Our contract sprayers treat vineyards, orchards and small wet fields where a tractor can't go, and they travel by van in crews of two.
We need an agricultural spraying multirotor drone that such a crew can carry, fill and fly all day.

1. Volume: 100 aircraft a year.
2. Payload: 15 kg, in a tank of 12 litres.
3. Flight time: 13 minutes with the full payload at take-off. Our field chargers serve 12-cell lithium-polymer packs of 44.4 V.
4. Spray: at least 2.5 litres a minute, from outlets spread over at least 2.1 m. Drop size must be adjustable in flight without changing the flow. No dripping when switched off.
5. Size: no more than 2.8 m wide in use. It folds by hand, without tools, to fit a van bay 1.6 m long, 1.0 m wide and 1.45 m high.
6. Mass: at most 30 kg with batteries and an empty tank, as two people lift it.
7. If one motor fails with a full tank, it must still come down under control.
8. Landing: on rough ground it may touch down on one end first, with twice its full weight.
9. Catching a crop in forward flight must not break the spray gear.
10. Batteries: changed in the field within a minute, without tools, and impossible to connect wrongly.
11. Filling and cleaning: we fill through a funnel 150 mm wide with a 50 mm spout. Leftover liquid drains into our 10 mm hose. The filter must be cleanable with liquid in the tank.
12. A separate radio link must be able to stop all drives.
13. Environment: outdoors, in crop chemicals, rinsed daily with a gentle hose.

The maker has a general workshop for sheet metal, machining, printing, bonding, wiring and assembly. Its suppliers cover moulding, forming, casting, forging, welding, extrusions, laminates, coatings and circuit boards.

**Design reasoning**

**What it must lift, and what it lands with**

Fifteen kilograms in 12 litres allows a liquid of 1.25 kg per litre. I plan 22 kg dry, so the loaded aircraft weighs 37 kg, or 363 N. A rough sum of all the pieces comes nearer 25.5 kg, so the mass must be watched.

The hardest landing is on two feet with twice the weight: 363 N on each foot. In flight the worst case is an arm at full thrust.

**Eight rotors on four arms**

Four large rotors are simplest, but one dead motor brings them down. Eight rotors in a flat ring survive that. With 737 mm propellers the ring's radius is at least 737 / (2 sin 22.5°) = 963 mm, and with the same upward fold it would stand 1.53 m high in the van, over the limit. I put two counter-rotating rotors on each of four arms, with motors 1,000 mm apart. The lower rotors work in the upper ones' wake and lose some lift.

A motor lifts about 9 kg, an estimate to be tested. Eight give 72 kg, or perhaps 63 after the wake loss: 1.7 times the loaded weight. Hover takes about 5 kW, or 625 W a motor. At 2,800 rpm (293 rad/s) that is at most 2.1 N m (2.3 at 25.5 kg dry), against 2.4 rated, so the motors drive directly; their heat is to be tested. Two packs of 16 Ah hold 2 × 16 × 44.4 = 1,420 Wh, and 13 minutes at 5 kW uses 1,100.

**Arms that fold upward**

Folded down, the motors would hang 105 mm above the floor, among skids and boom. The arms therefore fold up, about a pin 257 mm from the centre. Two motors pull 177 N at 450 mm, or 80 N m. A quick-release pin 30 mm from the fold holds that with 2.7 kN, against its 28 kN in double shear. A second hole locks the arm upright.

The arm is a 7075-T6 tube, 30 × 1. At the socket's mouth it carries 177 N × 345 mm / 639 mm³ = 96 MPa, against a yield of about 500. Carbon tube would be lighter, but the aluminium takes cross bolts directly in its 1 mm wall and the mass limit allows it.

Each arm root is a milled post between bottom plate and deck, so the arm's moment loads both plates in their own plane.

**Packs that slide on from the sides**

Packs on top would take the antenna's place. Mine slide sideways onto the bottom plate's wings. Flared slots catch the runner 8 mm to either side before the connector meets. A sprung pin snaps behind the runner; its first tooth catches before the contacts touch. The connector is keyed, round at plus and square at minus, and its live blades end 6 mm down a narrow well. The latch bears 250 N, six times a pack's weight.

**Spraying wider than the rotors**

Outlets under the motors would be only 1.0 m apart, so a boom carries four outlets, the outer two 2,390 mm apart. Pressure nozzles change drop size with flow. Spinning discs separate the two: a 1 mm orifice meters 0.75 litres a minute at 3.5 bar to each disc, and disc speed sets the drops. A check valve at each head closes below 0.7 bar; the discs must then run on to throw off the 0.6 ml left in each feed tube.

The boom's folds are clamped by disc springs to about 8 N m, so 9 N at the outer disc swings the wing back. A square corner stops it straight, so it gives way only rearward.

The boom is a 7075-T6 tube, 20 × 2, and its lead holes set the wall. Those inside the atomiser heads can only open downward, where a touchdown bends the tube most; the one near the middle opens upward, under the greatest moment. A wing with its fittings weighs about 1 kg, centred 500 mm outside the skid: 4.9 N m. A landing with twice the weight can set it swinging by up to twice that either way, 9,800 / 464 = 21 MPa. The edge of a 10 mm hole sees about four times as much, 85 MPa, or 91 with the standing load reckoned in. I take 100 as what the anodised tube bears without end. A 1.5 mm wall would reach 106 and a 1 mm wall 140, enough to start a crack. All the other holes swing by less than 65.

**A tank hung between the legs**

The tank sits under the middle of the body, so emptying it moves the balance little. It is rotationally moulded HDPE, 2.5 mm thick. Its ears bolt to cheeks on the legs. Bolts through the legs would put holes in the faces that a landing strains most: 190 MPa there, about three times that at a hole's edge, beyond yield. Nylon collars clamp on instead. One cheek has round holes; the other has slots for the tank's variation in width.

The filler stands 240 mm behind the centre, which leaves 8 mm between a 150 mm funnel and the body panel. A three-way valve under the sump feeds the pump, shuts, or drains. Shut, it lets the strainer's bowl come off under a full tank.

**Legs and skids for two-foot landings**

A foot stands 321 mm from its leg, so 363 N gives 117 N m. The leg, 25 × 1.5 in 7075-T6, carries 117,000 / 614 = 190 MPa. The skid, 20 × 2.5, carries 217 MPa at its middle. A 1 mm wall would reach about 430, too near yield. The milled leg sockets are tighter: an estimated 182 MPa against 240 for 6061-T6. At 25.5 kg dry all three rise by a tenth. Each leg's top bolt also crosses its strained faces, inside the socket; that hole must be worked out.

**Making a hundred a year**

- Flat plates and thin panels are laser cut, and the panels bent; this needs no tools of their own.
- Tubes are sawn and drilled in jigs.
- Roots, arm sockets and motor mounts are milled or turned from 6061-T6. Two like mount halves clamp each arm.
- Leg collars, tees, boom clamps and the pump cradle are printed in PA12 powder, which suits their cross bores and pockets.
- Moulds and forming tools are kept for the tank, the cover, the feet and the pack ends. The cover's walls lean 3° for forming; the feet are cored and drafted.

Motors, controllers, propellers, cells, pump, valves, connectors and avionics are bought.

**Leads, hoses and the two ways to stop**

At full thrust eight motors draw 42 A each, 336 A in all. Each pack gives 168 A through a 200 A connector. The power board has a 60 A fuse for each motor. One 12 mm loom per arm passes the fold in a loop beside the lock.

Each pack stays dead unless an enable loop is closed. The loop runs through the arming switch and the relay of a separate 868 MHz receiver with its own back-up supply, so either stops every drive. The compass sits in the antenna on top, 235 mm above the battery terminals.

**Order of assembly and service**

Roots and boards go on the bottom plate first, then panels, leg sockets and deck. Legs, boom centre, skids and feet follow, then the boom wings, tank and arms. Cover, propellers and packs come last. With its four bolts out, plugs parted and hoses pulled, the tank slides off to the rear.

**Check against the brief**

1. Volume: not yet shown; only four kinds of piece need moulds or forming tools, but workshop hours must be added up.
2. Payload and tank: met. Lift is about 63 kg against 40.5 loaded, and the tank holds 667 cm² × 18.2 cm = 12.1 litres without sump and spout.
3. Flight time: 13 minutes by energy; to be tested, and an overweight airframe would shorten it: 25.5 kg dry needs 5.7 kW, or 1,240 Wh, so mass must come off if the test falls short.
4. Spray: met for spread, 2.39 m against 2.1. Flow is 3.0 litres a minute if the pump holds 3.5 bar at that rate; this, the drop range and dripping are to be tested.
5. Size: met. It is 2.50 m wide open (limit 2.8). Folded, with the blades turned 45° to the arms, it is about 1.37 × 0.85 × 1.28 m (bay 1.6 × 1.0 × 1.45).
6. Mass: met, 22 kg planned and about 25.5 by the rough sum, of 30 allowed.
7. Motor failure: to be tested. A full load puts 9.25 kg on each arm and a lone motor lifts about 9, so the other arms must help and little control is left. After a failure the flight controller must therefore ease that arm and the one opposite to 7 kg each, which even at 25.5 kg dry leaves the other two (40.5 − 14) / 2 = 13.25 kg each, of nearly 16 they can lift. The motors then exceed their rated torque, so the test must show that they last until it is down.
8. Landing: to be tested. Away from holes, legs and skids stay under half their yield, but the leg sockets, nylon tees and feet have less in hand; tees, feet and the legs' top bolt holes must be worked out first. The boom's lead holes are its weak spot: with the 2 mm wall the worst of them has only about a tenth in hand against cracking, and that by estimate, so the test must repeat firm touchdowns many times.
9. Snagging: the wings give way rearward; to be tested. In backward flight they don't.
10. Batteries: met for tools and keying; the minute is to be timed.
11. Filling and cleaning: met, with 8 mm beside the funnel, a 60 mm neck, a 10 mm drain port and a shut-off before the strainer.
12. Separate stop: met; the relay opens both packs' loop.
13. Environment: to be tested. The motors are open, with only varnish and bearing shields against water. The cap's EPDM gasket and breather must become FKM, as oily sprays swell them.

design.py (build123d, millimetres) builds the pieces and their assembly, and ends with product, the parts list, where each made piece names the folder of its shop programs. Its other words: bodies: what moves as one, the first standing still; joins: how the copies of a body hold; joints: a tree, each at 0 in the pose drawn; stops: copies that meet at the end of a range; cables: drawn only; order: each copy with the way it comes from, and how far; show: about six seconds of the product at work; yearly: how many are made in a year; spec: the ratings, loads, sizes and flows of such a product; drives: what moves each axis; tools: tool points with their payload; balances: it walks, flies, swims or balances. Part 1 of 5:

FILE: design.py
"""Coaxial eight-rotor spraying drone with a 12 litre tank and a folding boom. The front is -y."""
import math

from build123d import *


UP = (Align.CENTER, Align.CENTER, Align.MIN)
DOWN = (Align.CENTER, Align.CENTER, Align.MAX)
X, Y, Z = Vector(1, 0, 0), Vector(0, 1, 0), Vector(0, 0, 1)
SIDES = (1, -1)

# Screws and fits
PITCH = {2.5: 0.45, 3: 0.5, 4: 0.7, 5: 0.8, 6: 1, 10: 1, 12: 1.5, 20: 1.5}
CLEAR = {2.5: 2.9, 3: 3.4, 4: 4.5, 5: 5.5, 6: 6.6, 12: 12.3}
TAPPING_PILOT, TAPPING_CLEAR = 2.3, 3.3  # for screws of 2.9 in nylon
CLINCH_HOLE, STUD_HOLE = 4.2, 3  # self-clinching nuts and flush-head studs M3
DRAFT = 1  # of moulded pieces
BOND, SLIP, LEAD_IN = 0.1, 0.3, 0.5  # play of a bonded seat, play of a printed seat, chamfer
PRINTED_LEAD, DOWEL_D, ROOT_PIN_L, KNUCKLE_PIN_L = 1, 3, 10, 24  # chamfer of a printed seat; spring pins ISO 8752

# Centre frame
FLOOR_Z, PLATE_T, POST_H, POST_W, POST_T = 484, 2, 92, 10, 8
FLOOR_TOP = FLOOR_Z + PLATE_T
DECK_Z = FLOOR_TOP + POST_H
DECK_TOP = DECK_Z + PLATE_T
BODY_X, BODY_Y, FACET_X, CORNER = 145, 157, 77, 116
FACET = math.degrees(math.atan2(BODY_Y - BODY_X, CORNER - FACET_X))
PANEL_T, PANEL_H, PANEL_BEND, PANEL_GAP, PANEL_RELIEF = 1, 170, 1, 1, 2
END_POST_X, SIDE_POST_Y, INNER_POST_X = 55, 35, 105
SIDE_POST_X, END_POST_Y = BODY_X - PANEL_T - POST_W / 2, BODY_Y - PANEL_T - POST_W / 2
END_POSTS = [(i * END_POST_X, j * END_POST_Y) for j in SIDES for i in SIDES]
LEG_POSTS = [(i * x, j * SIDE_POST_Y) for i in SIDES for x in (SIDE_POST_X, INNER_POST_X) for j in SIDES]
POST_THREAD, POST_DRILLED, PANEL_SCREW_Z = 11, 14, (20, POST_H - 20)
WING_X, WING_R, WING_WINDOWS = 256, 16, [((88, 43), (203, 80)), ((20, 56), (237, 0))]  # size and place
DRAIN_D, DRAIN_AT = 3, (30, 135)
DECK_GAP, DECK_WINDOWS = 2, [((160, 88), (0, 88)), ((42, 38), (112, 66)), ((40, 60), (0, 0)), ((48, 25), (54, 0)), ((34, 25), (114, 0))]  # over the boards' plugs, fuses and terminals, and under the modules
LOOM_AT, LOOM_Z = 20, 52  # along the facet, above the bottom plate
LOOM_D, LOOM_HOLE, LOOM_WINDOW = 12, 16, 26  # the loom, its grommet's hole in the plate, and the panel's hole, which passes an XT60 plug
LOOM_PLATE, LOOM_PLATE_RISE, LOOM_SCREWS = (34, 54), 4, [(10, 25), (10, -17)]
GLAND_X, PLUG_X, FITTING_Y, LAMP_AT = 25, 55, -132, (88, -138)
GLANDS = [(i * GLAND_X, FITTING_Y) for i in SIDES]
PUMP_PLUG = (0, FITTING_Y)
PLUGS = [(i * PLUG_X, FITTING_Y) for i in SIDES]
LAMPS = [(i * LAMP_AT[0], LAMP_AT[1]) for i in SIDES]
FITTINGS = [*GLANDS, PUMP_PLUG, *PLUGS, *LAMPS]
KIT_PLUG_DROP, KIT_PLUG_REACH = 22, 28  # the angled plug's outlet, below the floor and forward of its socket
ROOT_SEAL, SEAM_TAPE, FLANGE_GAP = (4, 2), (18, 0.8), 0.3

# Cover: z from its lower rim
COVER_Z, COVER_H, COVER_WALL, COVER_DRAFT, COVER_EDGE, COVER_CORNER = 637, 65, 2, 3, 7, 13
COVER_SCREW_Z, STANDOFF_L, COVER_GAP, COVER_SPREAD = 646, 3, 2.7, 0.3  # the formed wall may be so much thicker
COVER_GASKET, COVER_GASKET_Z = (2.5, 6), 650
SPINE_W, SPINE_H, SPINE_LEAN, SPINE_CORNER, SPINE_EDGE, SPINE_RIB = 142, 4, 25, 20, 3, (54, 2)
RIDGE_X, RIDGE_W, RIDGE_L, RIDGE_H = 122, 15, 244, 10
DOME_Y, DOME_H, DOME_SEAT, DOME_R = -74, 23, 30, 122
DOME_RIB, DOME_RIB_AT = (12, 48), (96, 66)  # a rib's width and length; its radius, and its angle from the front
DOME_TOP = COVER_H + DOME_H + SPINE_H
GNSS_SCREW_X, GNSS_HOLE, FITTING_Z, AERIAL_THREAD, SWITCH_THREAD = 15, 8, 45, 6.35, 7

# Boards and avionics
SPACER_H, BOARD_T, BOARD_R, PACK_VOLTS = 10, 1.6, 3, 44.4
BOARD_Z = FLOOR_TOP + SPACER_H
POWER_BOARD, POWER_HOLES, FUSE_PROP = (160, 110), (148, 98), (23, -26)  # two more screws stand near the blade fuses
SPRAY_BOARD, SPRAY_HOLES, SPRAY_BOARD_Y = (130, 60), (120, 50), -88
MOTOR_OUTLETS, MOTOR_OUTLET_Y, MOTOR_POLES = (38, 57), 49, 7.2
PACK_TERMINALS, TERMINAL_H, TERMINAL_GRID, TERMINAL_ROWS, TERMINAL_HOLE = (8, 14), 9, 2.54, 5, 1.5
AUX_OUTLETS, AUX_OUTLET_Y = {"pump": 0, "spray": -19, "avionics": 19}, -36
SIGNAL_PLUG, PUMP_SIGNAL = (0, -26), (-14, -26)
SPRAY_PLUGS = {"supply": (-47, 23), "control": (-3, 24), "right boom": (36, -23), "left boom": (-12, -23),
               "right lamp": (60, 0), "left lamp": (-60, 0), "sensors": (-42, -24), "spare": (50, -24)}
DAMPER, DAMPER_GRID, TRAY, FLIGHT_UNIT = (15, 15), (64, 60), (80, 76), (44, 94, 30)
TRAY_Z, TRAY_WINDOW, TRAY_WINDOW_X = DECK_TOP + DAMPER[1], (24, 36), 22
MODULE_SCREWS = 36
MODULES = {"Radio": ((-72, 0), (52, 76, 20)), "Power module": ((66, 0), (40, 54, 16)), "Termination unit": ((114, 0), (40, 54, 16))}

# Side packs
PACK_X, PACK_W, PACK_L, PACK_H, PACK_R = 147, 122, 224, 110, 24
PACK_END, PACK_LAP, PACK_WALL, PACK_EDGE = 10, 12, 2, 6
PACK_VENT, PACK_VENT_D = (27, 80), 10
CELLS, CELLS_R, CELLS_X, CELL_GUARD = (94, 208, 88), 3, 65, (160, 46, 0.5)  # twelve flat pouch cells
CELL_PAD, END_PAD, PAD_R, PAD_SQUEEZE = (62, 160, 12), (50, 44, 8), 5, 2  # the cells are stacked along z, and have 20 to swell in, 5 at their edges
BACK_T, BACK_DEPTH, BACK_RIB, BACK_RIB_Y = 2, 15.5, 2.5, 18
RUNNER_X, RUNNER_Y, RUNNER_NECK, RUNNER_HEAD, RUNNER_NOSE, RUNNER_STUDS, SLOT_MOUTH = (10, 98), 45, 8, (16, 3), (3, 10), (26, 88), (20, 12)
STUD_L = 12

# Pack latch: an index plunger under each wing, whose pin springs up behind the runner's cross bar
LATCH_D, LATCH_THREAD, LATCH_PIN, LATCH_TRAVEL, LATCH_HEX, LATCH_KNOB = 10, 17, 5, 5, (13, 6), (21, 20)
CATCH_BAR, CATCH_TOOTH, CATCH_RAMP, CATCH_PITCH, LATCH_PLAY = (19, 6.5), (8, 4.8), 6, 12, 0.5  # the bar's length and thickness; a tooth's width and height
LATCH_X, LATCH_Z = PACK_X + RUNNER_X[1] + LATCH_PLAY + LATCH_PIN / 2, FLOOR_Z - SLIP - CATCH_BAR[1] - LATCH_PLAY - LATCH_THREAD
PACK_TRAVEL = 125

# Pack connector: upright, so that a pack meets the same poles on either side of the body; z from the pack's middle
CONNECTOR_Z, POLE_PITCH, POLARITY = -16, 32, {"plus": 1, "minus": -1}
NOSE, NOSE_L, WELL_L, WELL_LEAD, BLADE_CONTACT, SIGNAL_PINS = (10.4, 54), 19.5, 18, 2, (2.5, 14, 12), (1.2, 4, 8)  # the signal pins are shorter: diameter, pitch, length
PLUG_BODY, PLUG_WINDOW, PLUG_SCREWS, SOCKET_BODY, SOCKET_SCREWS = (22, 66, 20), (17, 61), 50, (18, 60, 12), 24
MANAGER, MANAGER_Y, PACK_LEAD_D, PACK_LEAD_X, SIGNAL_D = (56, 2 * POLE_PITCH, 12), 54, 10, 8.5, 3
CORE_D, PHASE_D = 4.2, 4  # silicone wire of 12 AWG

# Arms: x along the arm from its fold, y across
ARM_Z, MOTOR_R, FOLD_R, FOLD = 555, 707, 257, 90
ARMS = {"front right": -45, "rear right": 45, "rear left": 135, "front left": 225}
LOCK_SIDE = (-1, 1, -1, 1)  # locks and looms face the centre line
REACH = MOTOR_R - FOLD_R
ROOT_W, FORK_GAP, ROOT_BACK, ROOT_FACE, FORK_BACK, FORK_R = 39.4, 26.2, -111, -73, -68, 11
ROOT_FOOT, ROOT_HEAD = FLOOR_TOP - ARM_Z, DECK_Z - ARM_Z
ROOT_FLANGE, ROOT_WALL, ROOT_WEB, ROOT_FILLET, ROOT_RAMP, NOSE_R, CHEEK_DROP = 6, 4, 4, 9, 17, 19, 22
ROOT_SCREWS = [(x, j * 12) for x in (-105, -87) for j in SIDES]
ROOT_DOWELS = [(-96, j * 15) for j in SIDES]
ROOT_HOLES = {20: [(-55, -3)], 25: [(-94, -5), (-94, -41)]}  # lightening holes by diameter
PIN_D, PIN_PLAY, PIN_HEAD, CLIP_GROOVE, BUSH_D, BUSH_L = 8, 0.03, (13, 3), (6, 0.8), 10, 7.5
PIN_GRIP, PIN_L = ROOT_W + 0.2, ROOT_W + 3.6
LOCK_R, LOCK_HOLE, LOCK_GRIP, LOCK_LOBE, LOCK_TRAVEL = 30, 8.05, 40, 10, 50
TONGUE_W, TONGUE_H, TAIL, TAIL_R, TONGUE_HOLES, TONGUE_HOLE = 24, 28, 42, 3, (-15.5, 15), 14
BRIDGE_END, BRIDGE_Z = TONGUE_H / 2 + 0.2, TONGUE_H / 2 + 0.5  # its end stops the folded arm; its underside leaves the stop screw room to be set
STOP_X, STOP_L, FORK_LEAD, ARM_GROMMET_BORE = -36, 10, 1.5, 17
SOCKET_D, SOCKET_RING, SOCKET_SHOULDER, SOCKET_SEAT, SOCKET_END = 34, 40, 24, 30, 105
SOCKET_BOLT, SOCKET_TAPER, SOCKET_FLAT, SOCKET_LOOM, SOCKET_HOLE = 50, (58, 62), 19, 80, 22
ARM_D, ARM_WALL, ARM_END = 30, 1, REACH - 36
COLLAR_D, COLLAR_L, EDGE = 36, 12, 1

# Motor mounts: x outward from the rotor axis
MOUNT_D, MOUNT_H, MOUNT_WALL, MOUNT_FLOOR, MOUNT_SPLIT, MOUNT_FILLET = 84, 28, 2, 4, 0.2, 7
NECK_END, NECK_ROOT, NECK_W, NECK_H, NECK_SIDE, NECK_TOP = -73, -43, 51, 18.5, 9, 20
NECK_SCREWS, NECK_SCREW_Y, NECK_SEAT, NECK_COUNTERBORE, PEG_X = (-66, -51), 20, 7, 8, -58
LUG_END, LUG_LAND, LUG_W, LUG_H, LUG_SCREW = 55, 44, 22, 6, (49.5, 5.5)
FLOOR_CENTRE, FLOOR_HOLE, FLOOR_HOLE_AT, ESC, ESC_EAR, ESC_SCREW_Y = 24, 15, [(29, 11.5), (15.5, 28)], (36, 50, 20), 2.5, 30  # the phases pass one of the eight holes

# Motors and propellers: base four M4 on 40, seat four M3 on 23 round a pilot of 10
MOTOR_D, MOTOR_BASE, MOTOR_RING, MOTOR_H, MOTOR_SEAT = 89, 8.5, 21, 29, 33
MOTOR_PCD, PROP_PCD, PILOT_D, SINK_D = 40, 23, 10, 9
STATOR_D, STATOR_Z, STATOR_H, SLOTS, POLES, SHAFT_D, BEARING_D, BEARING_W = 80, 9.5, 11, 24, 28, 15, 24, 5
HUB_D, HUB_T, PROP_PITCH, CAP_D, CAP_T = 38, 9, 241, 32, 3
BLADE_ROOT, BLADE_STEP = 13, 35.5
BLADE = [(14, -14, 8.6, 0), (16, -21, 7.6, 0.3), (23, -40, 6.6, 0.8), (25, -46, 5.9, 1), (25, -43, 5.2, 1), (24, -38, 4.6, 1), (22, -33, 4, 1), (20, -28, 3.4, 1), (17, -23, 2.9, 1),
         (14, -18, 2.4, 1), (7, -13, 1.8, 1)]  # leading edge, trailing edge, thickness, share of the pitch
BLADE_ANGLES = [(50, 45), (138, 138), (33, 36), (130, 130)]  # upper and lower propeller of each arm
HANDS = [-1, 1, 1, -1, -1, 1, 1, -1]  # 1 turns anticlockwise seen from above

# Landing gear: places on a leg count up from the skid's axis
SKID_X, SKID_Z, SKID_L, SPLAY = 278, 110, 664, 15
LEG_D, LEG_WALL, TUBE_D, TUBE_WALL, SKID_WALL = 25, 1.5, 20, 1, 2.5
SKID_BORE = (17, 130)  # toward the feet the skid bends less, and is bored out
LEG_L = (FLOOR_Z - SKID_Z) / math.cos(math.radians(SPLAY))
LEG_TOP_X = SKID_X - LEG_L * math.sin(math.radians(SPLAY))
LEG_START, LEG_END, LEG_BOLTS, LEG_COLLARS = 15, 378, (58, 350), (133, 272)
LEG_BOSS, LEG_BOSS_L, LEG_MOUTH, LEG_PROP, LEG_WEB, LEG_WEB_AT, LEG_FILLET = 31, 62, (30, 17), (45, 5), 5, 36, 9  # the round mouth's diameter and length; the prop's reach and thickness
LEG_FLANGE, LEG_FLANGE_X, LEG_RIB, LEG_NECK, LEG_SLOPE, LEG_BLEND = (84, 4), (-79, -27), (20, 9.5), 15, 2, 4  # the flange thickens 1 in 2 into a rib and the neck
LEG_COUNTERBORE, LATCH_SEAT = 8, (16, 10)
TEE_SLEEVE, TEE_L, TEE_SOCKET, TEE_H, TEE_SADDLE, BRACE_END, BRACE_BOLT = 28, 170, 33, 90, 50, 15, 36
TEE_OVAL, TEE_TAPER = (52, 36), (24, 30)  # the socket's width along the skid, at its root and at its mouth; the diameter and length of the sleeve's ends
FOOT_Y, FOOT_T, FOOT_STALK, FOOT_W, FOOT_SOLE, FOOT_WAIST, FOOT_BOLT = 321, 30, 31, 90, 20, 50, 4
FOOT_WALL, FOOT_RIB, FOOT_FILLET, TRUSS_PITCH, TRUSS_LEAN = 2.5, 1.5, 0.6, 13.5, 30
SEAT_RIB_SPAN, SEAT_RIB_LEAN = 30, 45  # the slanted ribs round the skid
SKID_SLEEVE_Y, SKID_SLEEVE_L = (-165, -262), 52

# Tank and its brackets
TANK_WALL, TANK_R, TANK_FILLET, TANK_Y = 2.5, 8, 2, 135
TANK_SUMP, TANK_SHOULDER, TANK_TOP = 212, 250, 440
TANK_X, TANK_FRONT, TANK_SLANT, SUMP_SHARE = 173, 62, 0.9, 0.18
EAR, EAR_AT, EAR_BOLT_X, EAR_BOLTS, EAR_REST = (60, 40, 150), (-50, 250), -38, (219, 302), (-40, 170.5)
EAR_SLEEVE = (10, 1.5)  # diameter and wall
EAR_TUNNEL = EAR_SLEEVE[0] + SLIP
DIMPLES, DIMPLE = [(126, 424), (72, 400)], (8, 1.5)  # x and z on the slanted front faces; radius and depth
HOLLOW_X, HOLLOW_Z, HOLLOW = 131, (296, 336), (24, 3)  # an upright hollow in each of these faces; radius and depth
SPOUT, SPOUT_AT, FILLER_Y, FILLER_HOLE, OUTLET_HOLE = (96, 188, 60), (194, 394), 240, 64, 28
SPOUT_TOP = SPOUT_AT[1] + SPOUT[2] / 2
FILLER_FLANGE, FILLER_D, FILLER_H, FILLER_BORE, FILLER_THREAD = (80, 4), 70, 28, 60, (13, 25)
FILLER_PITCH, FILLER_DEPTH, FILLER_GROOVE, FILLER_FLANK, FILLER_PLAY = 6, 2.5, 2.6, 15, 0.3  # trapezoidal thread 70 x 6: depth, width at the root, flank angle, play a side
FILLER_ROOT, FILLER_PILOT = FILLER_D - 2 * FILLER_DEPTH, FILLER_D - 2 * FILLER_DEPTH - SLIP
RUN_OUT = 1.5  # both ends of each thread are chamfered to its root, so that it starts without a feather
TANK_CAP, TANK_CAP_TOP, GASKET_RECESS, GASKET_T, VENT_D = (82, 20), 3, (71, 7), 1.5, 8
CAP_Z = FILLER_H + GASKET_T - SLIP
NECK_GROOVE_Z = FILLER_THREAD[0] - FILLER_PITCH / 2  # where the grooves start, on +x
CAP_GROOVE_Z = NECK_GROOVE_Z - FILLER_PITCH / 2 + FILLER_PLAY - CAP_Z  # the gasket lifts the cap against the neck's flanks
FLUTES, FLUTE_D, FLUTE_DEPTH, FLUTE_L = 12, 12, 2.5, 13
OUTLET_FLANGE, OUTLET_L, OUTLET_THREAD = (40, 3), 15, 20
COCK_STUB, COCK_D, COCK_L, COCK_PLUG, COCK_BORE, COCK_PORT_Z, COCK_PORT_Y = 14, 24, 29, 16, 8, -17, 27  # the tank's valve, z from the outlet's face
PIPE_THREAD, PIPE_PITCH, PIPE_L = 16.7, 1.34, 10  # G3/8
STRAINER_Y, STRAINER_HEAD, STRAINER_PORT, STRAINER_BOWL, STRAINER_MESH = 76, (40, 24), 30, (36, 44), 20  # behind the boom
ELBOW_RISE, ELBOW_REACH = 14, 26
LEG_COLLAR, COLLAR_PAD, CHEEK_T, CHEEK_X, CHEEK_Z, CHEEK_TAB = (34, 54), 18, 5, (-50, -16), (104, 318), 22
COLLAR_SLIT, COLLAR_LUG, COLLAR_BOLT_Y = 3, 22, 17  # the clamp behind the leg
COLLAR_POCKET, COLLAR_WEB = 7.2, 4  # the hexagon that keeps the cheek's bolt from turning, and the wall under its head
CHEEK_SLOT = 4  # the play across, for the 1 % by which moulded tanks differ

# Pump cradle: z from the middle of its four screws
CRADLE_Z, CRADLE_SCREWS, CRADLE, BOSS, BOSS_PILOT = 317, (90, 64), (106, 98, 4), (16, 13), (2.7, 10)
CRADLE_SLOT, CRADLE_WINDOW = (28, 11), (40, 20)
PUMP_W, PUMP_L, PUMP_HEAD, PUMP_MOTOR, PUMP_PORTS, PUMP_Z, PUMP_PORT_Z = 52, 123, 54, 46, 76, -10, 13
RELIEF_VALVE, RELIEF_THREAD = (9, 5), 6
METER_H, METER_OUTLETS, METER_PLAY, LEDGE = 27, (17, 35), 0.5, 4
METER_Z = PUMP_Z - LEDGE - METER_PLAY - METER_H
STRAP, STRAP_Z, STRAP_SCREW_X, STRAP_GAP, SENSOR_X, SENSOR_SCREW_X = (76, 20, 5), (30, -27), 32, 0.5, -58, -74

# Boom
BOOM_Y, BOOM_Z, BOOM_FOLD_X, BOOM_END, BOOM_FOLD = 40, 143, 345, 1232, 90
BOOM_WALL = 2  # touchdowns would in time crack a thinner tube at its lead holes
KNUCKLE_D, KNUCKLE_L, KNUCKLE_SEAT, KNUCKLE_NECK, KNUCKLE_W, KNUCKLE_H, KNUCKLE_R, KNUCKLE_HOLE, FRICTION_T = 26, 45, 19, 14, 22, 18, 10.9, 8.05, 0.5
SHOULDER, SHIM_T, WASHER_T, KNUCKLE_PIN_X = (8, 25, 11), 0.5, 1.6, -32  # shoulder screw ISO 7379 8 x 25 with its M6 thread
SPRING_D, SPRING_H = 20, SHOULDER[1] - KNUCKLE_H - SHIM_T  # the shoulder sets the springs' height
BOOM_CLAMP_L, BOOM_CLAMP_W, BOOM_CLAMP_TOP, BOOM_CLAMP_FOOT = 36, 26, 14, 50
BOOM_PIN_X, BOOM_PIN_L = 10, 28  # a spring pin ISO 8752, outboard of each clamp's bolt
NOZZLE_X, VALVE_X, TIE_X, HOSE_BLOCK_X, HOSE_BLOCK_L = (520, 1195), (409, 1088), (222, 566, 740, 1005), 123, 50
WIRE_HOLE, WIRE_IN_X, WIRE_OUT_X, WIRE_BACK_X, WIRE_DROP = 10, 45, 240, 445, 12.5  # the last inboard of each atomiser's axis
LEAD_PLUG, LEAD_PLUG_AT = (10, 54), (42, -88, 200)  # unplugged, it passes behind the pump's cradle
CLIP_D, CLIP_W, CLIP_L, CLIP_SLIT, CLIP_SCREW_Z, VALVE_Z, VALVE_D, VALVE_L = 28, 19, 32, 1.5, 14.5, 25, 12, 40
END_CAP, END_CAP_SPIGOT = (20, 20), 12

# Atomisers: z from the boom's axis
HEAD_D, HEAD_TOP, HEAD_EDGE, HEAD_NECK, HEAD_SHOULDER, HEAD_SPIGOT = 48, 14, 3, -12, -28, 12
HEAD_ROOM, HEAD_CEILING, HEAD_WALL, HEAD_HOLLOW = 43, -7, 4.5, -22
HEAD_RELIEF, HEAD_RELIEF_Z = 61, (-33, -27)  # the skirt is thinned from inside
BOWL_D, BOWL_BORE, BOWL_TOP, BOWL_WAIST, BOWL_FOOT, BOWL_FOOT_D, BOWL_FLOOR, BOWL_FLOOR_D, BOWL_SCREW_Z = 68, 63, -36, -64, -76, 52, 5, 60, -44
CUP_D, CUP_H, CUP_WALL, CUP_PRESS, CUP_GAP, CUP_SPOUT = 46, 5, 1.5, 0.08, 0.5, 5  # the feed cup in the bowl's foot; the gap round the disc's hub, and the spout's length
FLOOR_UNDER = BOWL_FOOT + CUP_H
CAN_Z = FLOOR_UNDER + BOWL_FLOOR
RING_CORD, RING_GROOVE, RING_Z = 1.5, (60.6, 2), -38.5  # O-ring 60 x 1.5, squeezed by a fifth
CAN_D, CAN_L, CAN_BOSS, CAN_SHAFT, CAN_SCREW_X = 27.7, 37.8, (10, 2), (3, 15), 8  # motor of size 385
SHAFT_SEAL, FEED_SEAL, SEAL_T, SEAL_WASHER = 8, 9, 2, 0.5
DISC_D, DISC_RIM, DISC_TIP, DISC_H, DISC_HUB, DISC_Z, DISC_BORE, DISC_SINK = 46, 1.5, 14, 16, (8, 10), -82, (2.9, 9), 4
DISC_LIP, DISC_RAMP, GROOVES, GROOVE_DEPTH = 3, 30, 60, 1
RAMP_R = DISC_D / 2 - DISC_LIP / math.tan(math.radians(DISC_RAMP))
FEED_D, FEED_WALL, FEED_Y, FEED_Z, FEED_STUB, FEED_TAPPED, FEED_THREAD, CHECK_H = 5, 1, 17, FLOOR_UNDER - 0.5, 5, 8, 15, 20
FEED_L = HEAD_TOP + FEED_STUB - FEED_Z


def sin(degrees):
    return math.sin(math.radians(degrees))


def cos(degrees):
    return math.cos(math.radians(degrees))


def corners(width, length, x=0, y=0):
    return [(x + i * width / 2, y + j * length / 2) for i in SIDES for j in SIDES]


def circle_of(diameter):
    """Four places on a bolt circle."""
    return corners(diameter * cos(45), diameter * cos(45))


def frame(at, way):
    """A place whose z points along way."""
    return Location(Plane(Vector(at), z_dir=Vector(way)))


def rod(at, way, d, length):
    with Locations(frame(at, way)):
        Cylinder(d / 2, length, align=UP)


def bore(at, way, d, depth):
    with Locations(frame(at, way)):
        Cylinder(d / 2, depth, align=UP, mode=Mode.SUBTRACT)


def cross_bore(at, way, d, length):
    """A hole that reaches equally far to both sides of at."""
    with Locations(frame(at, way)):
        Cylinder(d / 2, length, mode=Mode.SUBTRACT)


def drilled(at, way, d, depth):
    """A blind hole that ends in the drill's point."""
    bore(at, way, d, depth)
    with Locations(frame(Vector(at) + way * depth, way)):
        Cone(d / 2, 0, 0.3 * d, align=UP, mode=Mode.SUBTRACT)


def mouth(at, way, d, size=LEAD_IN):
    """The lead-in of a hole of d that runs from at along way."""
    with Locations(frame(at, way)):
        Cone(d / 2 + size, d / 2, size, align=UP, mode=Mode.SUBTRACT)


def printed_seat(way, d, length, at=(0, 0, 0)):
    """A bore for a tube of d through a printed piece, with a lead-in at both ends."""
    cross_bore(at, way, d + SLIP, length)
    for side in SIDES:
        mouth(Vector(at) - way * side * length / 2, way * side, d + SLIP, PRINTED_LEAD)


def bolt_seats(at, way, grip):
    """A cross hole for an M4 bolt through a round sleeve, with a flat for head and nut."""
    cross_bore(at, way, CLEAR[4], grip)
    for side in SIDES:
        bore(Vector(at) + way * side * grip / 2, way * side, 10, 4)


def block(x, y, z, mode=Mode.ADD):
    """A box between the limits x, y and z."""
    with Locations((sum(x) / 2, sum(y) / 2, sum(z) / 2)):
        Box(abs(x[1] - x[0]), abs(y[1] - y[0]), abs(z[1] - z[0]), mode=mode)


def half_section(*points):
    """The outline (radius, z) of a turned piece."""
    with BuildSketch(Plane.XZ) as section:
        Polygon(*points, align=None)
    return section.sketch


def nearest(vertices, points):
    return [vertices.sort_by_distance((*p, 0))[0] for p in points]


def round_off(radius):
    """Rounds every outer corner of the sketch in hand."""
    offset(amount=-radius, kind=Kind.INTERSECTION)
    offset(amount=radius, kind=Kind.ARC)


def plan(grow=0.0, radius=0.0):
    """The body's outline seen from above, grown by so much."""
    quarter = [(FACET_X, BODY_Y), (CORNER, BODY_X), (BODY_X, CORNER)]
    half = quarter + [(x, -y) for x, y in reversed(quarter)]
    with BuildSketch() as outline:
        Polygon(*reversed(half + [(-x, -y) for x, y in half]), align=None)
        if grow:
            offset(amount=grow, kind=Kind.INTERSECTION)
        if radius:
            fillet(outline.vertices(), radius)
    return outline.sketch


def bent_strip(half_width, angle, flange):
    """A panel seen from above: its outer face on y = 0, with a flange bent toward +y at each end."""
    inner = half_width - PANEL_T * math.tan(math.radians(angle / 2))
    tip = (half_width + flange * cos(angle), flange * sin(angle))
    right = [(half_width, 0), tip, (tip[0] - PANEL_T * sin(angle), tip[1] + PANEL_T * cos(angle)), (inner, PANEL_T)]
    with BuildSketch() as strip:
        Polygon(*right, *[(-x, y) for x, y in reversed(right)], align=None)
        fillet(nearest(strip.vertices(), [(i * inner, PANEL_T) for i in SIDES]), PANEL_BEND)
        fillet(nearest(strip.vertices(), [(i * half_width, 0) for i in SIDES]), PANEL_BEND + PANEL_T)
    return strip.sketch


def pack_section(inset=0.0, back=0.0):
    """A pack seen from its end, on the plane of x and z."""
    with BuildSketch(Plane.XZ) as section:
        with Locations((back, 0)):
            Rectangle(PACK_W - inset - back, PACK_H - 2 * inset, align=(Align.MIN, Align.CENTER))
        fillet(section.vertices().group_by(Axis.X)[-1], PACK_R - inset)
    return section.sketch


FOLDS = [Rot(0, 0, angle) * Pos(FOLD_R, 0, ARM_Z) for angle in ARMS.values()]
ROOT_POINTS, DOWEL_POINTS = ([tuple((fold * Pos(x, y)).position)[:2] for fold in FOLDS for x, y in places] for places in (ROOT_SCREWS, ROOT_DOWELS))
LEG = Pos(SKID_X, 0, SKID_Z) * Rot(0, -SPLAY, 0)
HALVES = [Rot(0, 0, 0), Rot(0, 0, 180)]
POWER_SCREWS = corners(*POWER_HOLES) + [(side * FUSE_PROP[0], FUSE_PROP[1]) for side in SIDES]
FLOOR_HOLES = [at for x, y in FLOOR_HOLE_AT for at in corners(2 * x, 2 * y)]
SPACERS = POWER_SCREWS + corners(*SPRAY_HOLES, 0, SPRAY_BOARD_Y)
FACET_L = math.hypot(CORNER - FACET_X, BODY_Y - BODY_X) - PANEL_GAP
CHAMFER_L = (BODY_X - CORNER) / cos(45) - PANEL_GAP


def on_cover(turn, face, z):
    """A place on the cover's leaning wall over a face of the body, turned from the front; z points out."""
    return Rot(0, 0, turn) * Pos(0, z * math.tan(math.radians(COVER_DRAFT)) - face - COVER_GAP - COVER_WALL, z) * Rot(90 - COVER_DRAFT, 0, 0)


COVER_SCREWS = [on_cover(turn, face, COVER_SCREW_Z - COVER_Z) for turn, face in ((0, BODY_Y), (180, BODY_Y), (90, BODY_X), (270, BODY_X))]
AERIALS_AT, SWITCH_AT = [on_cover(turn, (BODY_X + CORNER) * cos(45), FITTING_Z) for turn in (-45, 135)], on_cover(180, BODY_Y, FITTING_Z)
COVER_HOLES = [*((place, CLEAR[3]) for place in COVER_SCREWS), *((place, AERIAL_THREAD + SLIP) for place in AERIALS_AT), (SWITCH_AT, SWITCH_THREAD + SLIP),
               (Pos(0, DOME_Y, DOME_TOP), GNSS_HOLE), *((Pos(side * GNSS_SCREW_X, DOME_Y, DOME_TOP), CLEAR[3]) for side in SIDES)]


def on_facet(side, along=0.0, up=0.0):
    """A place on the outer face of an end panel's facet, from the loom's hole; z points out."""
    run = Vector(side * cos(FACET), sin(FACET), 0)
    return Location(Plane(Vector(side * FACET_X, 0, LOOM_Z + up) + run * (LOOM_AT + along), x_dir=run * side, z_dir=(side * sin(FACET), -cos(FACET), 0)))


# ---------------------------------------------------------------- centre frame

def make_bottom_plate():
    """Each wing has two open slots for a pack's runner; their flared mouths catch it 8 to either side, and their ends stop it."""
    slot = [(PACK_X + RUNNER_X[0] - BOND, RUNNER_NECK / 2 + SLIP), (WING_X - SLOT_MOUTH[1], RUNNER_NECK / 2 + SLIP), (WING_X, SLOT_MOUTH[0] / 2)]
    with BuildPart() as plate:
        with BuildSketch():
            add(plan())
            RectangleRounded(2 * WING_X, PACK_L, WING_R)
            for size, (x, y) in WING_WINDOWS:
                with Locations(*set(corners(2 * x, 2 * y))):
                    RectangleRounded(*size, 8, mode=Mode.SUBTRACT)
            with Locations(*[half * Pos(0, side * RUNNER_Y) for half in HALVES for side in SIDES]):
                Polygon(*[(x, -y) for x, y in slot], *reversed(slot), align=None, mode=Mode.SUBTRACT)
        extrude(amount=PLATE_T)
        for points, d in ((ROOT_POINTS + END_POSTS + LEG_POSTS, CLEAR[4]), (SPACERS, CLEAR[3]), (FITTINGS, CLEAR[12]), (DOWEL_POINTS, DOWEL_D),
                          ([(side * DRAIN_AT[0], DRAIN_AT[1]) for side in SIDES], DRAIN_D)):
            with Locations(*points):
                Hole(d / 2)
    return plate.part


def make_deck():
    with BuildPart() as deck:
        with BuildSketch():
            add(plan(-PANEL_T - 0.5, DECK_GAP))
            for size, (x, y) in DECK_WINDOWS:
                with Locations(*set(corners(2 * x, 2 * y))):
                    RectangleRounded(*size, 12, mode=Mode.SUBTRACT)
        extrude(amount=PLATE_T)
        with Locations(*ROOT_POINTS, *END_POSTS, *LEG_POSTS, *corners(*DAMPER_GRID)):
            Hole(CLEAR[4] / 2)
        with Locations(*[(x, y + j * MODULE_SCREWS / 2) for (x, y), _ in MODULES.values() for j in SIDES]):
            Hole(CLEAR[3] / 2)
    return deck.part


def make_avionics_tray():
    with BuildPart() as tray:
        with BuildSketch():
            RectangleRounded(*TRAY, 8)
            with GridLocations(2 * TRAY_WINDOW_X, 0, 2, 1):
                RectangleRounded(*TRAY_WINDOW, 6, mode=Mode.SUBTRACT)
        extrude(amount=PLATE_T)
        with GridLocations(*DAMPER_GRID, 2, 2):
            Hole(CLEAR[4] / 2)
        with GridLocations(0, MODULE_SCREWS, 1, 2):
            Hole(CLEAR[3] / 2)
    return tray.part


def make_frame_post():
    with BuildPart() as post:
        Box(POST_T, POST_W, POST_H, align=UP)
        for end, way in ((0, Z), (POST_H, -Z)):
            drilled((0, 0, end), way, 4 - PITCH[4], POST_DRILLED)
            bore((0, 0, end), way, 4, POST_THREAD)
        for z in PANEL_SCREW_Z:
            cross_bore((0, 0, z), Y, 3, POST_W)
    return post.part


def make_end_panel():
    with BuildPart() as panel:
        extrude(bent_strip(FACET_X, FACET, FACET_L), PANEL_H, dir=Z)
        for side in SIDES:
            for z in PANEL_SCREW_Z:
                cross_bore((side * END_POST_X, 0, z), Y, CLEAR[3], 4)
            for at, d in (((0, 0), LOOM_WINDOW), *((screw, CLINCH_HOLE) for screw in LOOM_SCREWS)):
                with Locations(on_facet(side, *at)):
                    Cylinder(d / 2, 4, mode=Mode.SUBTRACT)
        cross_bore((0, 0, COVER_SCREW_Z - FLOOR_TOP), Y, CLINCH_HOLE, 4)
    return panel.part


def make_side_panel():
    with BuildPart() as panel:
        extrude(bent_strip(CORNER, 45, CHAMFER_L), PANEL_H, dir=Z)
        for side in SIDES:
            block((side * (CORNER - PANEL_RELIEF), side * BODY_Y), (-1, CHAMFER_L), (0, POST_H + FLANGE_GAP), Mode.SUBTRACT)
            for z in PANEL_SCREW_Z:
                cross_bore((side * SIDE_POST_Y, 0, z), Y, CLEAR[3], 4)
            cross_bore((side * PLUG_SCREWS / 2, 0, PACK_H / 2 + CONNECTOR_Z), Y, CLEAR[3], 4)
        with BuildSketch(Plane.XZ):
            with Locations((0, PACK_H / 2 + CONNECTOR_Z)):
                RectangleRounded(*PLUG_WINDOW, 2)
        extrude(amount=-PANEL_T, mode=Mode.SUBTRACT)
        cross_bore((0, 0, COVER_SCREW_Z - FLOOR_TOP), Y, CLINCH_HOLE, 4)
    return panel.part


def make_loom_plate():
    with BuildPart() as plate:
        with BuildSketch():
            with Locations((0, LOOM_PLATE_RISE)):
                RectangleRounded(*LOOM_PLATE, 3)
        extrude(amount=PANEL_T)
        Hole(LOOM_HOLE / 2)
        with Locations(*LOOM_SCREWS):
            Hole(CLEAR[3] / 2)
    return plate.part


def roof(rise):
    """All that lies under the cover's top, which swells into a seat for the satellite antenna."""
    crown, skirt, far = COVER_H + DOME_H + rise, COVER_H + rise, 3 * DOME_R
    steepest = 2 * math.degrees(math.atan(DOME_H / (DOME_R - DOME_SEAT)))
    waist = ((DOME_SEAT + DOME_R) / 2 + rise * sin(steepest), COVER_H + DOME_H / 2 + rise * cos(steepest))
    with BuildPart() as under:
        with BuildSketch(Plane.YZ):
            with Locations((DOME_Y, 0)):
                with BuildLine(mode=Mode.PRIVATE) as outline:
                    Polyline((DOME_R, skirt), (far, skirt), (far, -COVER_H), (0, -COVER_H), (0, crown), (DOME_SEAT, crown))
                    TangentArc((DOME_SEAT, crown), waist, tangent=(1, 0))
                    TangentArc((DOME_R, skirt), waist, tangent=(-1, 0))
                add(Face(outline.wire()))
        revolve(axis=Axis((0, DOME_Y, 0), Z))
    return under.part


def hood(inset, below=0):
    """The cover's outer body, or with inset the room inside it, which may reach below the rim."""
    grow, top = COVER_GAP + COVER_WALL - inset + below * math.tan(math.radians(COVER_DRAFT)), COVER_H - inset
    (width, length), (radius, angle), spine_end = DOME_RIB, DOME_RIB_AT, BODY_Y - COVER_EDGE - 0.4 * inset
    rise, narrower = 2 * DOME_H * ((DOME_R - radius) / (DOME_R - DOME_SEAT)) ** 2, inset * (1 - sin(SPINE_LEAN)) / cos(SPINE_LEAN)
    with BuildPart() as body:
        extrude(plan(grow, COVER_CORNER - inset).moved(Pos(0, 0, -below)), DOME_TOP + below + 1, dir=Z, taper=COVER_DRAFT)
        add(roof(-inset), mode=Mode.INTERSECT)
        walls = body.faces().filter_by(lambda face: abs(face.normal_at().Z - sin(COVER_DRAFT)) < 0.01)
        fillet([edge for edge in walls.edges() if edge.bounding_box().min.Z > 1], COVER_EDGE - inset)
        with BuildPart(mode=Mode.PRIVATE) as spine:  # it runs over the dome
            with BuildSketch(Plane.XY.offset(top - 1)):
                RectangleRounded(SPINE_W - 2 * narrower, 2 * (BODY_Y - COVER_EDGE - narrower), SPINE_CORNER - narrower)
            extrude(amount=DOME_H + SPINE_H + 2, taper=SPINE_LEAN)
            add(roof(SPINE_H - inset), mode=Mode.INTERSECT)
            flanks = spine.faces().filter_by(lambda face: abs(face.normal_at().Z - sin(SPINE_LEAN)) < 0.01).edges()
            fillet([edge for edge in flanks if edge.bounding_box().min.Z > top], SPINE_EDGE - inset)
        add(spine.part)
        with BuildSketch(Plane.XY.offset(top + SPINE_H - 1)):
            with Locations((0, DOME_Y)):
                RectangleRounded(SPINE_RIB[0] - inset, spine_end - 2 * SPINE_H - DOME_Y, 10, align=(Align.CENTER, Align.MIN))
        extrude(amount=SPINE_RIB[1] + 1, taper=45)
        with BuildPart(mode=Mode.PRIVATE) as ridge:
            with BuildSketch(Plane.XY.offset(top - 1)):
                SlotOverall(RIDGE_L - 1.5 * inset, RIDGE_W - 1.5 * inset, rotation=90)
            extrude(amount=RIDGE_H + 1, taper=18)
            fillet(ridge.edges().group_by(Axis.Z)[-1], 3.5 - inset)
        with GridLocations(2 * RIDGE_X, 0, 2, 1):
            add(ridge.part)
        with BuildPart(mode=Mode.PRIVATE) as rib:
            with BuildSketch():
                SlotCenterToCenter(length - width, width - 2 * inset)
                split(bisect_by=Plane.XZ)
            revolve(axis=Axis.X)
        with Locations(*[Pos(0, DOME_Y, COVER_H + rise - 2.5) * Rot(0, 0, side * angle) * Pos(0, -radius) * Rot(90, 0, 0) for side in SIDES]):
            add(rib.part)
    return body.part


def make_cover():
    with BuildPart() as cover:
        add(hood(0))  # its walls lean for the forming tool
        add(hood(COVER_WALL, 1), mode=Mode.SUBTRACT)
        for place, d in COVER_HOLES:
            with Locations(place):
                Cylinder(d / 2, 4 * COVER_WALL, mode=Mode.SUBTRACT)
    return cover.part


def board(size, holes):
    with BuildPart() as bare:
        with BuildSketch():
            RectangleRounded(*size, BOARD_R)
        extrude(amount=BOARD_T)
        with Locations(*holes):
            Hole(3.2 / 2)
    return bare.part


def make_power_board():
    with BuildPart() as power:
        add(board(POWER_BOARD, POWER_SCREWS))
        with Locations(*corners(*(2 * v for v in PACK_TERMINALS))), GridLocations(TERMINAL_GRID, TERMINAL_GRID, TERMINAL_ROWS, TERMINAL_ROWS):  # for the packs' press-fit terminals
            Hole(TERMINAL_HOLE / 2)
    return power.part


def make_spray_board():
    return board(SPRAY_BOARD, corners(*SPRAY_HOLES))


# ---------------------------------------------------------------- side packs

def make_right_pack_shell():
    """The runner's studs lie flush with its floor, so that nothing stands up under the cells."""
    with BuildPart() as shell:
        extrude(pack_section(), PACK_L / 2 - PACK_END, both=True)
        extrude(pack_section(PANEL_T), PACK_L, both=True, mode=Mode.SUBTRACT)
        for side in SIDES:
            for x in RUNNER_STUDS:
                cross_bore((x, side * RUNNER_Y, -PACK_H / 2), Z, STUD_HOLE, 4)
        cross_bore((*PACK_VENT, PACK_H / 2), Z, PACK_VENT_D, 4)
    return shell.part


def make_left_pack_shell():
    with BuildPart() as shell:
        add(mirror(make_right_pack_shell(), Plane.XZ, mode=Mode.PRIVATE))
    return shell.part


def keyed(grow):
    """The connector's nose seen along its axis: round at the plus pole, square at the minus pole."""
    with BuildSketch() as section:
        Rectangle(NOSE[0] + 2 * grow, NOSE[1] + 2 * grow)
        fillet(section.vertices().group_by(Axis.Y)[-1], NOSE[0] / 2 + grow - 0.2)
        fillet(section.vertices().group_by(Axis.Y)[0], 1.5 + grow)
    return section.sketch


ON_BACK = Location(Plane((BACK_T, 0, CONNECTOR_Z), x_dir=-Y, z_dir=-X))


def make_pack_back():
    """Its flanges are bonded along the shell and its rim on the ends. Two ribs take the connector's thrust to the flanges, clear of the cells."""
    high, long = PACK_H / 2 - PANEL_T - BOND, PACK_L / 2 - PACK_END
    with BuildPart() as back:
        block((0, BACK_T), (-long, long), (-high, high))
        for side in SIDES:
            block((0, BACK_DEPTH), (PACK_LAP + SLIP - long, long - PACK_LAP - SLIP), (side * (high - BACK_T), side * high))
        chamfer([edge for edge in back.edges().group_by(Axis.X)[-1].filter_by(Axis.Y) if abs(edge.center().Z) > high - 1], PRINTED_LEAD)
        for side in SIDES:
            block((0, BACK_DEPTH), (side * BACK_RIB_Y, side * (BACK_RIB_Y + BACK_RIB)), (BACK_T - high, high - BACK_T))
        for side in SIDES:
            cross_bore((PACK_LEAD_X, BACK_RIB_Y, CONNECTOR_Z + side * POLE_PITCH / 2), Y, PACK_LEAD_D + 0.5, 3 * BACK_RIB)
            bore((0, side * SOCKET_SCREWS / 2, CONNECTOR_Z), X, CLEAR[3], BACK_T)
            bore((0, MANAGER_Y, CONNECTOR_Z + side * MODULE_SCREWS / 2), X, CLEAR[3], BACK_T)
        cross_bore((PACK_LEAD_X + 2, BACK_RIB_Y, CONNECTOR_Z), Y, SIGNAL_D + 2, 3 * BACK_RIB)
        extrude(keyed(SLIP).moved(ON_BACK), BACK_T, dir=-X, mode=Mode.SUBTRACT)
    return back.part


def make_pack_runner():
    """Bolted under a pack, on z = 0. Its two necks slide along x in the wing's slots, and their heads hold the pack down.
    The latch pin rides over two teeth under the cross bar: the first catches the pack before its contacts meet, the second when it is home."""
    (start, end), (tip, taper), under = RUNNER_X, RUNNER_NOSE, -PLATE_T - SLIP
    nose, low, between = end - CATCH_BAR[0], under - CATCH_BAR[1], RUNNER_Y - RUNNER_HEAD[0] / 2
    root = low + CATCH_TOOTH[1]

    def outline(width):
        return (start, -tip / 2), (start + taper, -width / 2), (end, -width / 2), (end, width / 2), (start + taper, width / 2), (start, tip / 2)

    with BuildPart() as runner:
        with BuildSketch(Plane.XY.offset(under)):
            with GridLocations(0, 2 * RUNNER_Y, 1, 2):
                Polygon(*outline(RUNNER_HEAD[0]), align=None)
        extrude(amount=-RUNNER_HEAD[1])
        with BuildSketch(Plane.XZ):  # the heads' ramps
            Polygon((start, under - RUNNER_HEAD[1] / 2), (start + taper, under), (start, under), align=None)
        extrude(amount=2 * RUNNER_Y, both=True, mode=Mode.SUBTRACT)
        with BuildSketch():
            with GridLocations(0, 2 * RUNNER_Y, 1, 2):
                Polygon(*outline(RUNNER_NECK), align=None)
        extrude(amount=under - RUNNER_HEAD[1])
        block((nose, end), (-between, between), (low, under))
        with BuildSketch(Plane.XZ):
            with Locations((nose, 0), (nose + CATCH_PITCH, 0)):
                Polygon((-LATCH_PIN, low), (CATCH_RAMP, low), (0, root), (-LATCH_PIN, root), align=None)
        extrude(amount=CATCH_TOOTH[0] / 2, both=True, mode=Mode.SUBTRACT)
        with Locations(*[(x, side * RUNNER_Y) for x in RUNNER_STUDS for side in SIDES]):
            Hole(CLEAR[3] / 2)
    return runner.part


def pad(size):
    with BuildPart() as sheet:
        with BuildSketch():
            RectangleRounded(*size[:2], PAD_R)
        extrude(amount=size[2])
    return sheet.part


def make_cell_guard():
    """A film that insulates the cells from the socket, the manager and their leads."""
    return pad(CELL_GUARD)


def make_cell_pad():
    """Soft foam above and below the cells, which gives way as they swell. Like the end pads it is drawn at its free thickness, into what it presses on."""
    return pad(CELL_PAD)


def make_end_pad():
    return pad(END_PAD)


def make_pack_end():
    """Its seam with the shell lies on y = 0, and its spigot points to -y."""
    fit, back, floor = PANEL_T + BOND, BACK_T + BOND, PACK_END - PACK_WALL
    with BuildPart() as end:
        extrude(pack_section(), PACK_END, dir=Y, taper=DRAFT)
        fillet(end.edges().group_by(Axis.Y)[-1].filter_by_position(Axis.X, 1, PACK_W), PACK_EDGE)
        extrude(pack_section(fit, back), PACK_LAP, dir=-Y, taper=DRAFT / 2)
        with BuildPart(mode=Mode.PRIVATE) as room:
            extrude(pack_section(fit + PACK_WALL, back + PACK_WALL).moved(Pos(0, -PACK_LAP)), PACK_LAP + floor, dir=Y, taper=DRAFT / 2)
            fillet(room.edges().group_by(Axis.Y)[-1].filter_by_position(Axis.X, 2 * (back + PACK_WALL), PACK_W), PACK_EDGE - PACK_WALL - 1)
        add(room.part, mode=Mode.SUBTRACT)
    return end.part


# ---------------------------------------------------------------- arms

def root_outline():
    """An arm root seen along the fold's axis: post, cheek, and the lobe for the second lock hole."""
    lobe = LOCK_R + LOCK_LOBE
    points = [(ROOT_BACK, ROOT_FOOT), (ROOT_FACE, ROOT_FOOT), (ROOT_FACE, -CHEEK_DROP), (-LOCK_R, -CHEEK_DROP), (-LOCK_LOBE, -lobe), (LOCK_LOBE, -lobe),
              (NOSE_R, -CHEEK_DROP), (NOSE_R, NOSE_R), (ROOT_FACE + ROOT_RAMP, NOSE_R), (ROOT_FACE, ROOT_HEAD), (ROOT_BACK, ROOT_HEAD)]
    with BuildSketch(Plane.XZ) as side:
        Polygon(*points, align=None)
        fillet(nearest(side.vertices(), [points[7]]), NOSE_R)
        fillet(nearest(side.vertices(), [points[k] for k in (2, 3, 4, 5, 6, 8)]), ROOT_FILLET)
    return side.sketch

def make_arm_root():
    """A fork on an I-section post; the fold's axis is y. A screw in the bridge over the tongue's tail carries the open arm, and the bridge's end stops it folded."""
    with BuildPart() as root:
        extrude(root_outline(), ROOT_W / 2, both=True)
        for way in SIDES:
            with BuildSketch(Plane.XZ.offset(way * ROOT_WEB / 2)):
                with Locations((ROOT_FACE - ROOT_WALL, (ROOT_FOOT + ROOT_HEAD) / 2)):
                    RectangleRounded(-ROOT_BACK, POST_H - 2 * ROOT_FLANGE, ROOT_FILLET, align=(Align.MAX, Align.CENTER))
            extrude(amount=way * ROOT_W, mode=Mode.SUBTRACT)
        with BuildSketch(Plane.XY.offset(BRIDGE_Z)):
            with Locations((FORK_BACK, 0)):
                RectangleRounded(-2 * FORK_BACK, FORK_GAP, FORK_R, align=(Align.MIN, Align.CENTER))
        extrude(amount=-POST_H, mode=Mode.SUBTRACT)
        block((-BRIDGE_END, 2 * NOSE_R), (-FORK_GAP / 2, FORK_GAP / 2), (0, ROOT_HEAD), Mode.SUBTRACT)
        with BuildSketch():  # lead-in for the tongue and its bushes
            Polygon((NOSE_R - FORK_LEAD, FORK_GAP / 2), (NOSE_R - FORK_LEAD, -FORK_GAP / 2), (NOSE_R, -FORK_GAP / 2 - FORK_LEAD), (NOSE_R, FORK_GAP / 2 + FORK_LEAD), align=None)
        extrude(amount=POST_H, both=True, mode=Mode.SUBTRACT)
        bore((STOP_X, 0, 0), Z, 5, NOSE_R)
        cross_bore((0, 0, 0), Y, PIN_D, ROOT_W)
        for x, z in ((-LOCK_R, 0), (0, -LOCK_R)):  # open and folded
            cross_bore((x, 0, z), Y, LOCK_HOLE, ROOT_W)
        for d, places in ROOT_HOLES.items():
            for x, z in places:
                cross_bore((x, 0, z), Y, d, ROOT_W)
        for x, y in ROOT_SCREWS:
            cross_bore((x, y, (ROOT_FOOT + ROOT_HEAD) / 2), Z, 4, POST_H)
        for x, y in ROOT_DOWELS:
            bore((x, y, ROOT_FOOT), Z, DOWEL_D, ROOT_FLANGE)
    return root.part


def make_arm_socket():
    """The fold's axis is y, and the tube goes in from +x."""
    barrel, ring, seat = SOCKET_D / 2, SOCKET_RING / 2, (ARM_D + BOND) / 2
    with BuildPart() as socket:
        with BuildSketch():
            Polygon((SOCKET_SHOULDER, 0), (SOCKET_SEAT, 0), (SOCKET_SEAT, seat), (SOCKET_END - LEAD_IN, seat), (SOCKET_END, seat + LEAD_IN), (SOCKET_END, barrel),
                    (SOCKET_TAPER[1], barrel), (SOCKET_TAPER[0], ring), (SOCKET_SHOULDER, ring), align=None)
        revolve(axis=Axis.X)
        with BuildSketch(Plane.XZ) as tongue:
            with Locations((-TAIL, 0)):
                Rectangle(TAIL + SOCKET_SHOULDER, TONGUE_H, align=(Align.MIN, Align.CENTER))
            fillet(tongue.vertices().group_by(Axis.X)[0], TAIL_R)
        extrude(amount=TONGUE_W / 2, both=True)
        for side in SIDES:  # flats for the cross bolt
            block((SOCKET_SHOULDER, SOCKET_END), (-ring, ring), (side * SOCKET_FLAT, side * SOCKET_RING), Mode.SUBTRACT)
        cross_bore((0, 0, 0), Y, BUSH_D, TONGUE_W)
        for side in SIDES:
            mouth((0, side * TONGUE_W / 2, 0), -Y * side, BUSH_D)
        cross_bore((-LOCK_R, 0, 0), Y, LOCK_HOLE, TONGUE_W)
        for x in TONGUE_HOLES:
            cross_bore((x, 0, 0), Y, TONGUE_HOLE, TONGUE_W)
        cross_bore((SOCKET_BOLT, 0, 0), Z, CLEAR[5], SOCKET_RING)
        bore((SOCKET_LOOM, 0, 0), Y, SOCKET_HOLE, ring)
    return socket.part


def make_pivot_pin():
    """Its head bears on z = 0; the groove takes an E-clip DIN 6799 6."""
    r, head, groove, far = (PIN_D - PIN_PLAY) / 2, PIN_HEAD[0] / 2, CLIP_GROOVE[0] / 2, -PIN_GRIP - CLIP_GROOVE[1]
    with BuildPart() as pin:
        revolve(half_section((0, -PIN_L), (r - LEAD_IN, -PIN_L), (r, LEAD_IN - PIN_L), (r, far), (groove, far), (groove, -PIN_GRIP), (r, -PIN_GRIP), (r, 0),
                             (head, 0), (head, PIN_HEAD[1]), (0, PIN_HEAD[1])), Axis.Z)
    return pin.part


def tube(d, wall, start, end):
    """A length of tube along x."""
    rod((start, 0, 0), X, d, end - start)
    bore((start, 0, 0), X, d - 2 * wall, end - start)


def make_arm_tube():
    with BuildPart() as arm:
        tube(ARM_D, ARM_WALL, SOCKET_SEAT, ARM_END)
        cross_bore((SOCKET_BOLT, 0, 0), Z, CLEAR[5], 2 * ARM_D)
        cross_bore((REACH + PEG_X, 0, 0), Z, CLEAR[4], 2 * ARM_D)
        bore((SOCKET_LOOM, 0, 0), Y, SOCKET_HOLE, ARM_D)
    return arm.part


def make_arm_collar():
    inner, outer = (ARM_D + BOND) / 2, COLLAR_D / 2
    with BuildPart() as collar:
        revolve(half_section((inner, 0), (outer, 0), (outer, COLLAR_L - EDGE), (outer - EDGE, COLLAR_L), (inner + LEAD_IN, COLLAR_L), (inner, COLLAR_L - LEAD_IN)), Axis.Z)
    return collar.part


def mount_outline(end, width):
    """The mount's drum with its neck or its lug, seen from above."""
    with BuildSketch() as outline:
        Circle(MOUNT_D / 2)
        with Locations((end / 2, 0)):
            Rectangle(abs(end), width)
        fillet([v for v in outline.vertices() if abs(v.Y) > 1 and abs(v.X) < MOUNT_D / 2], MOUNT_FILLET)
        if end > 0:
            fillet(outline.vertices().group_by(Axis.X)[-1], 4)
    return outline.sketch
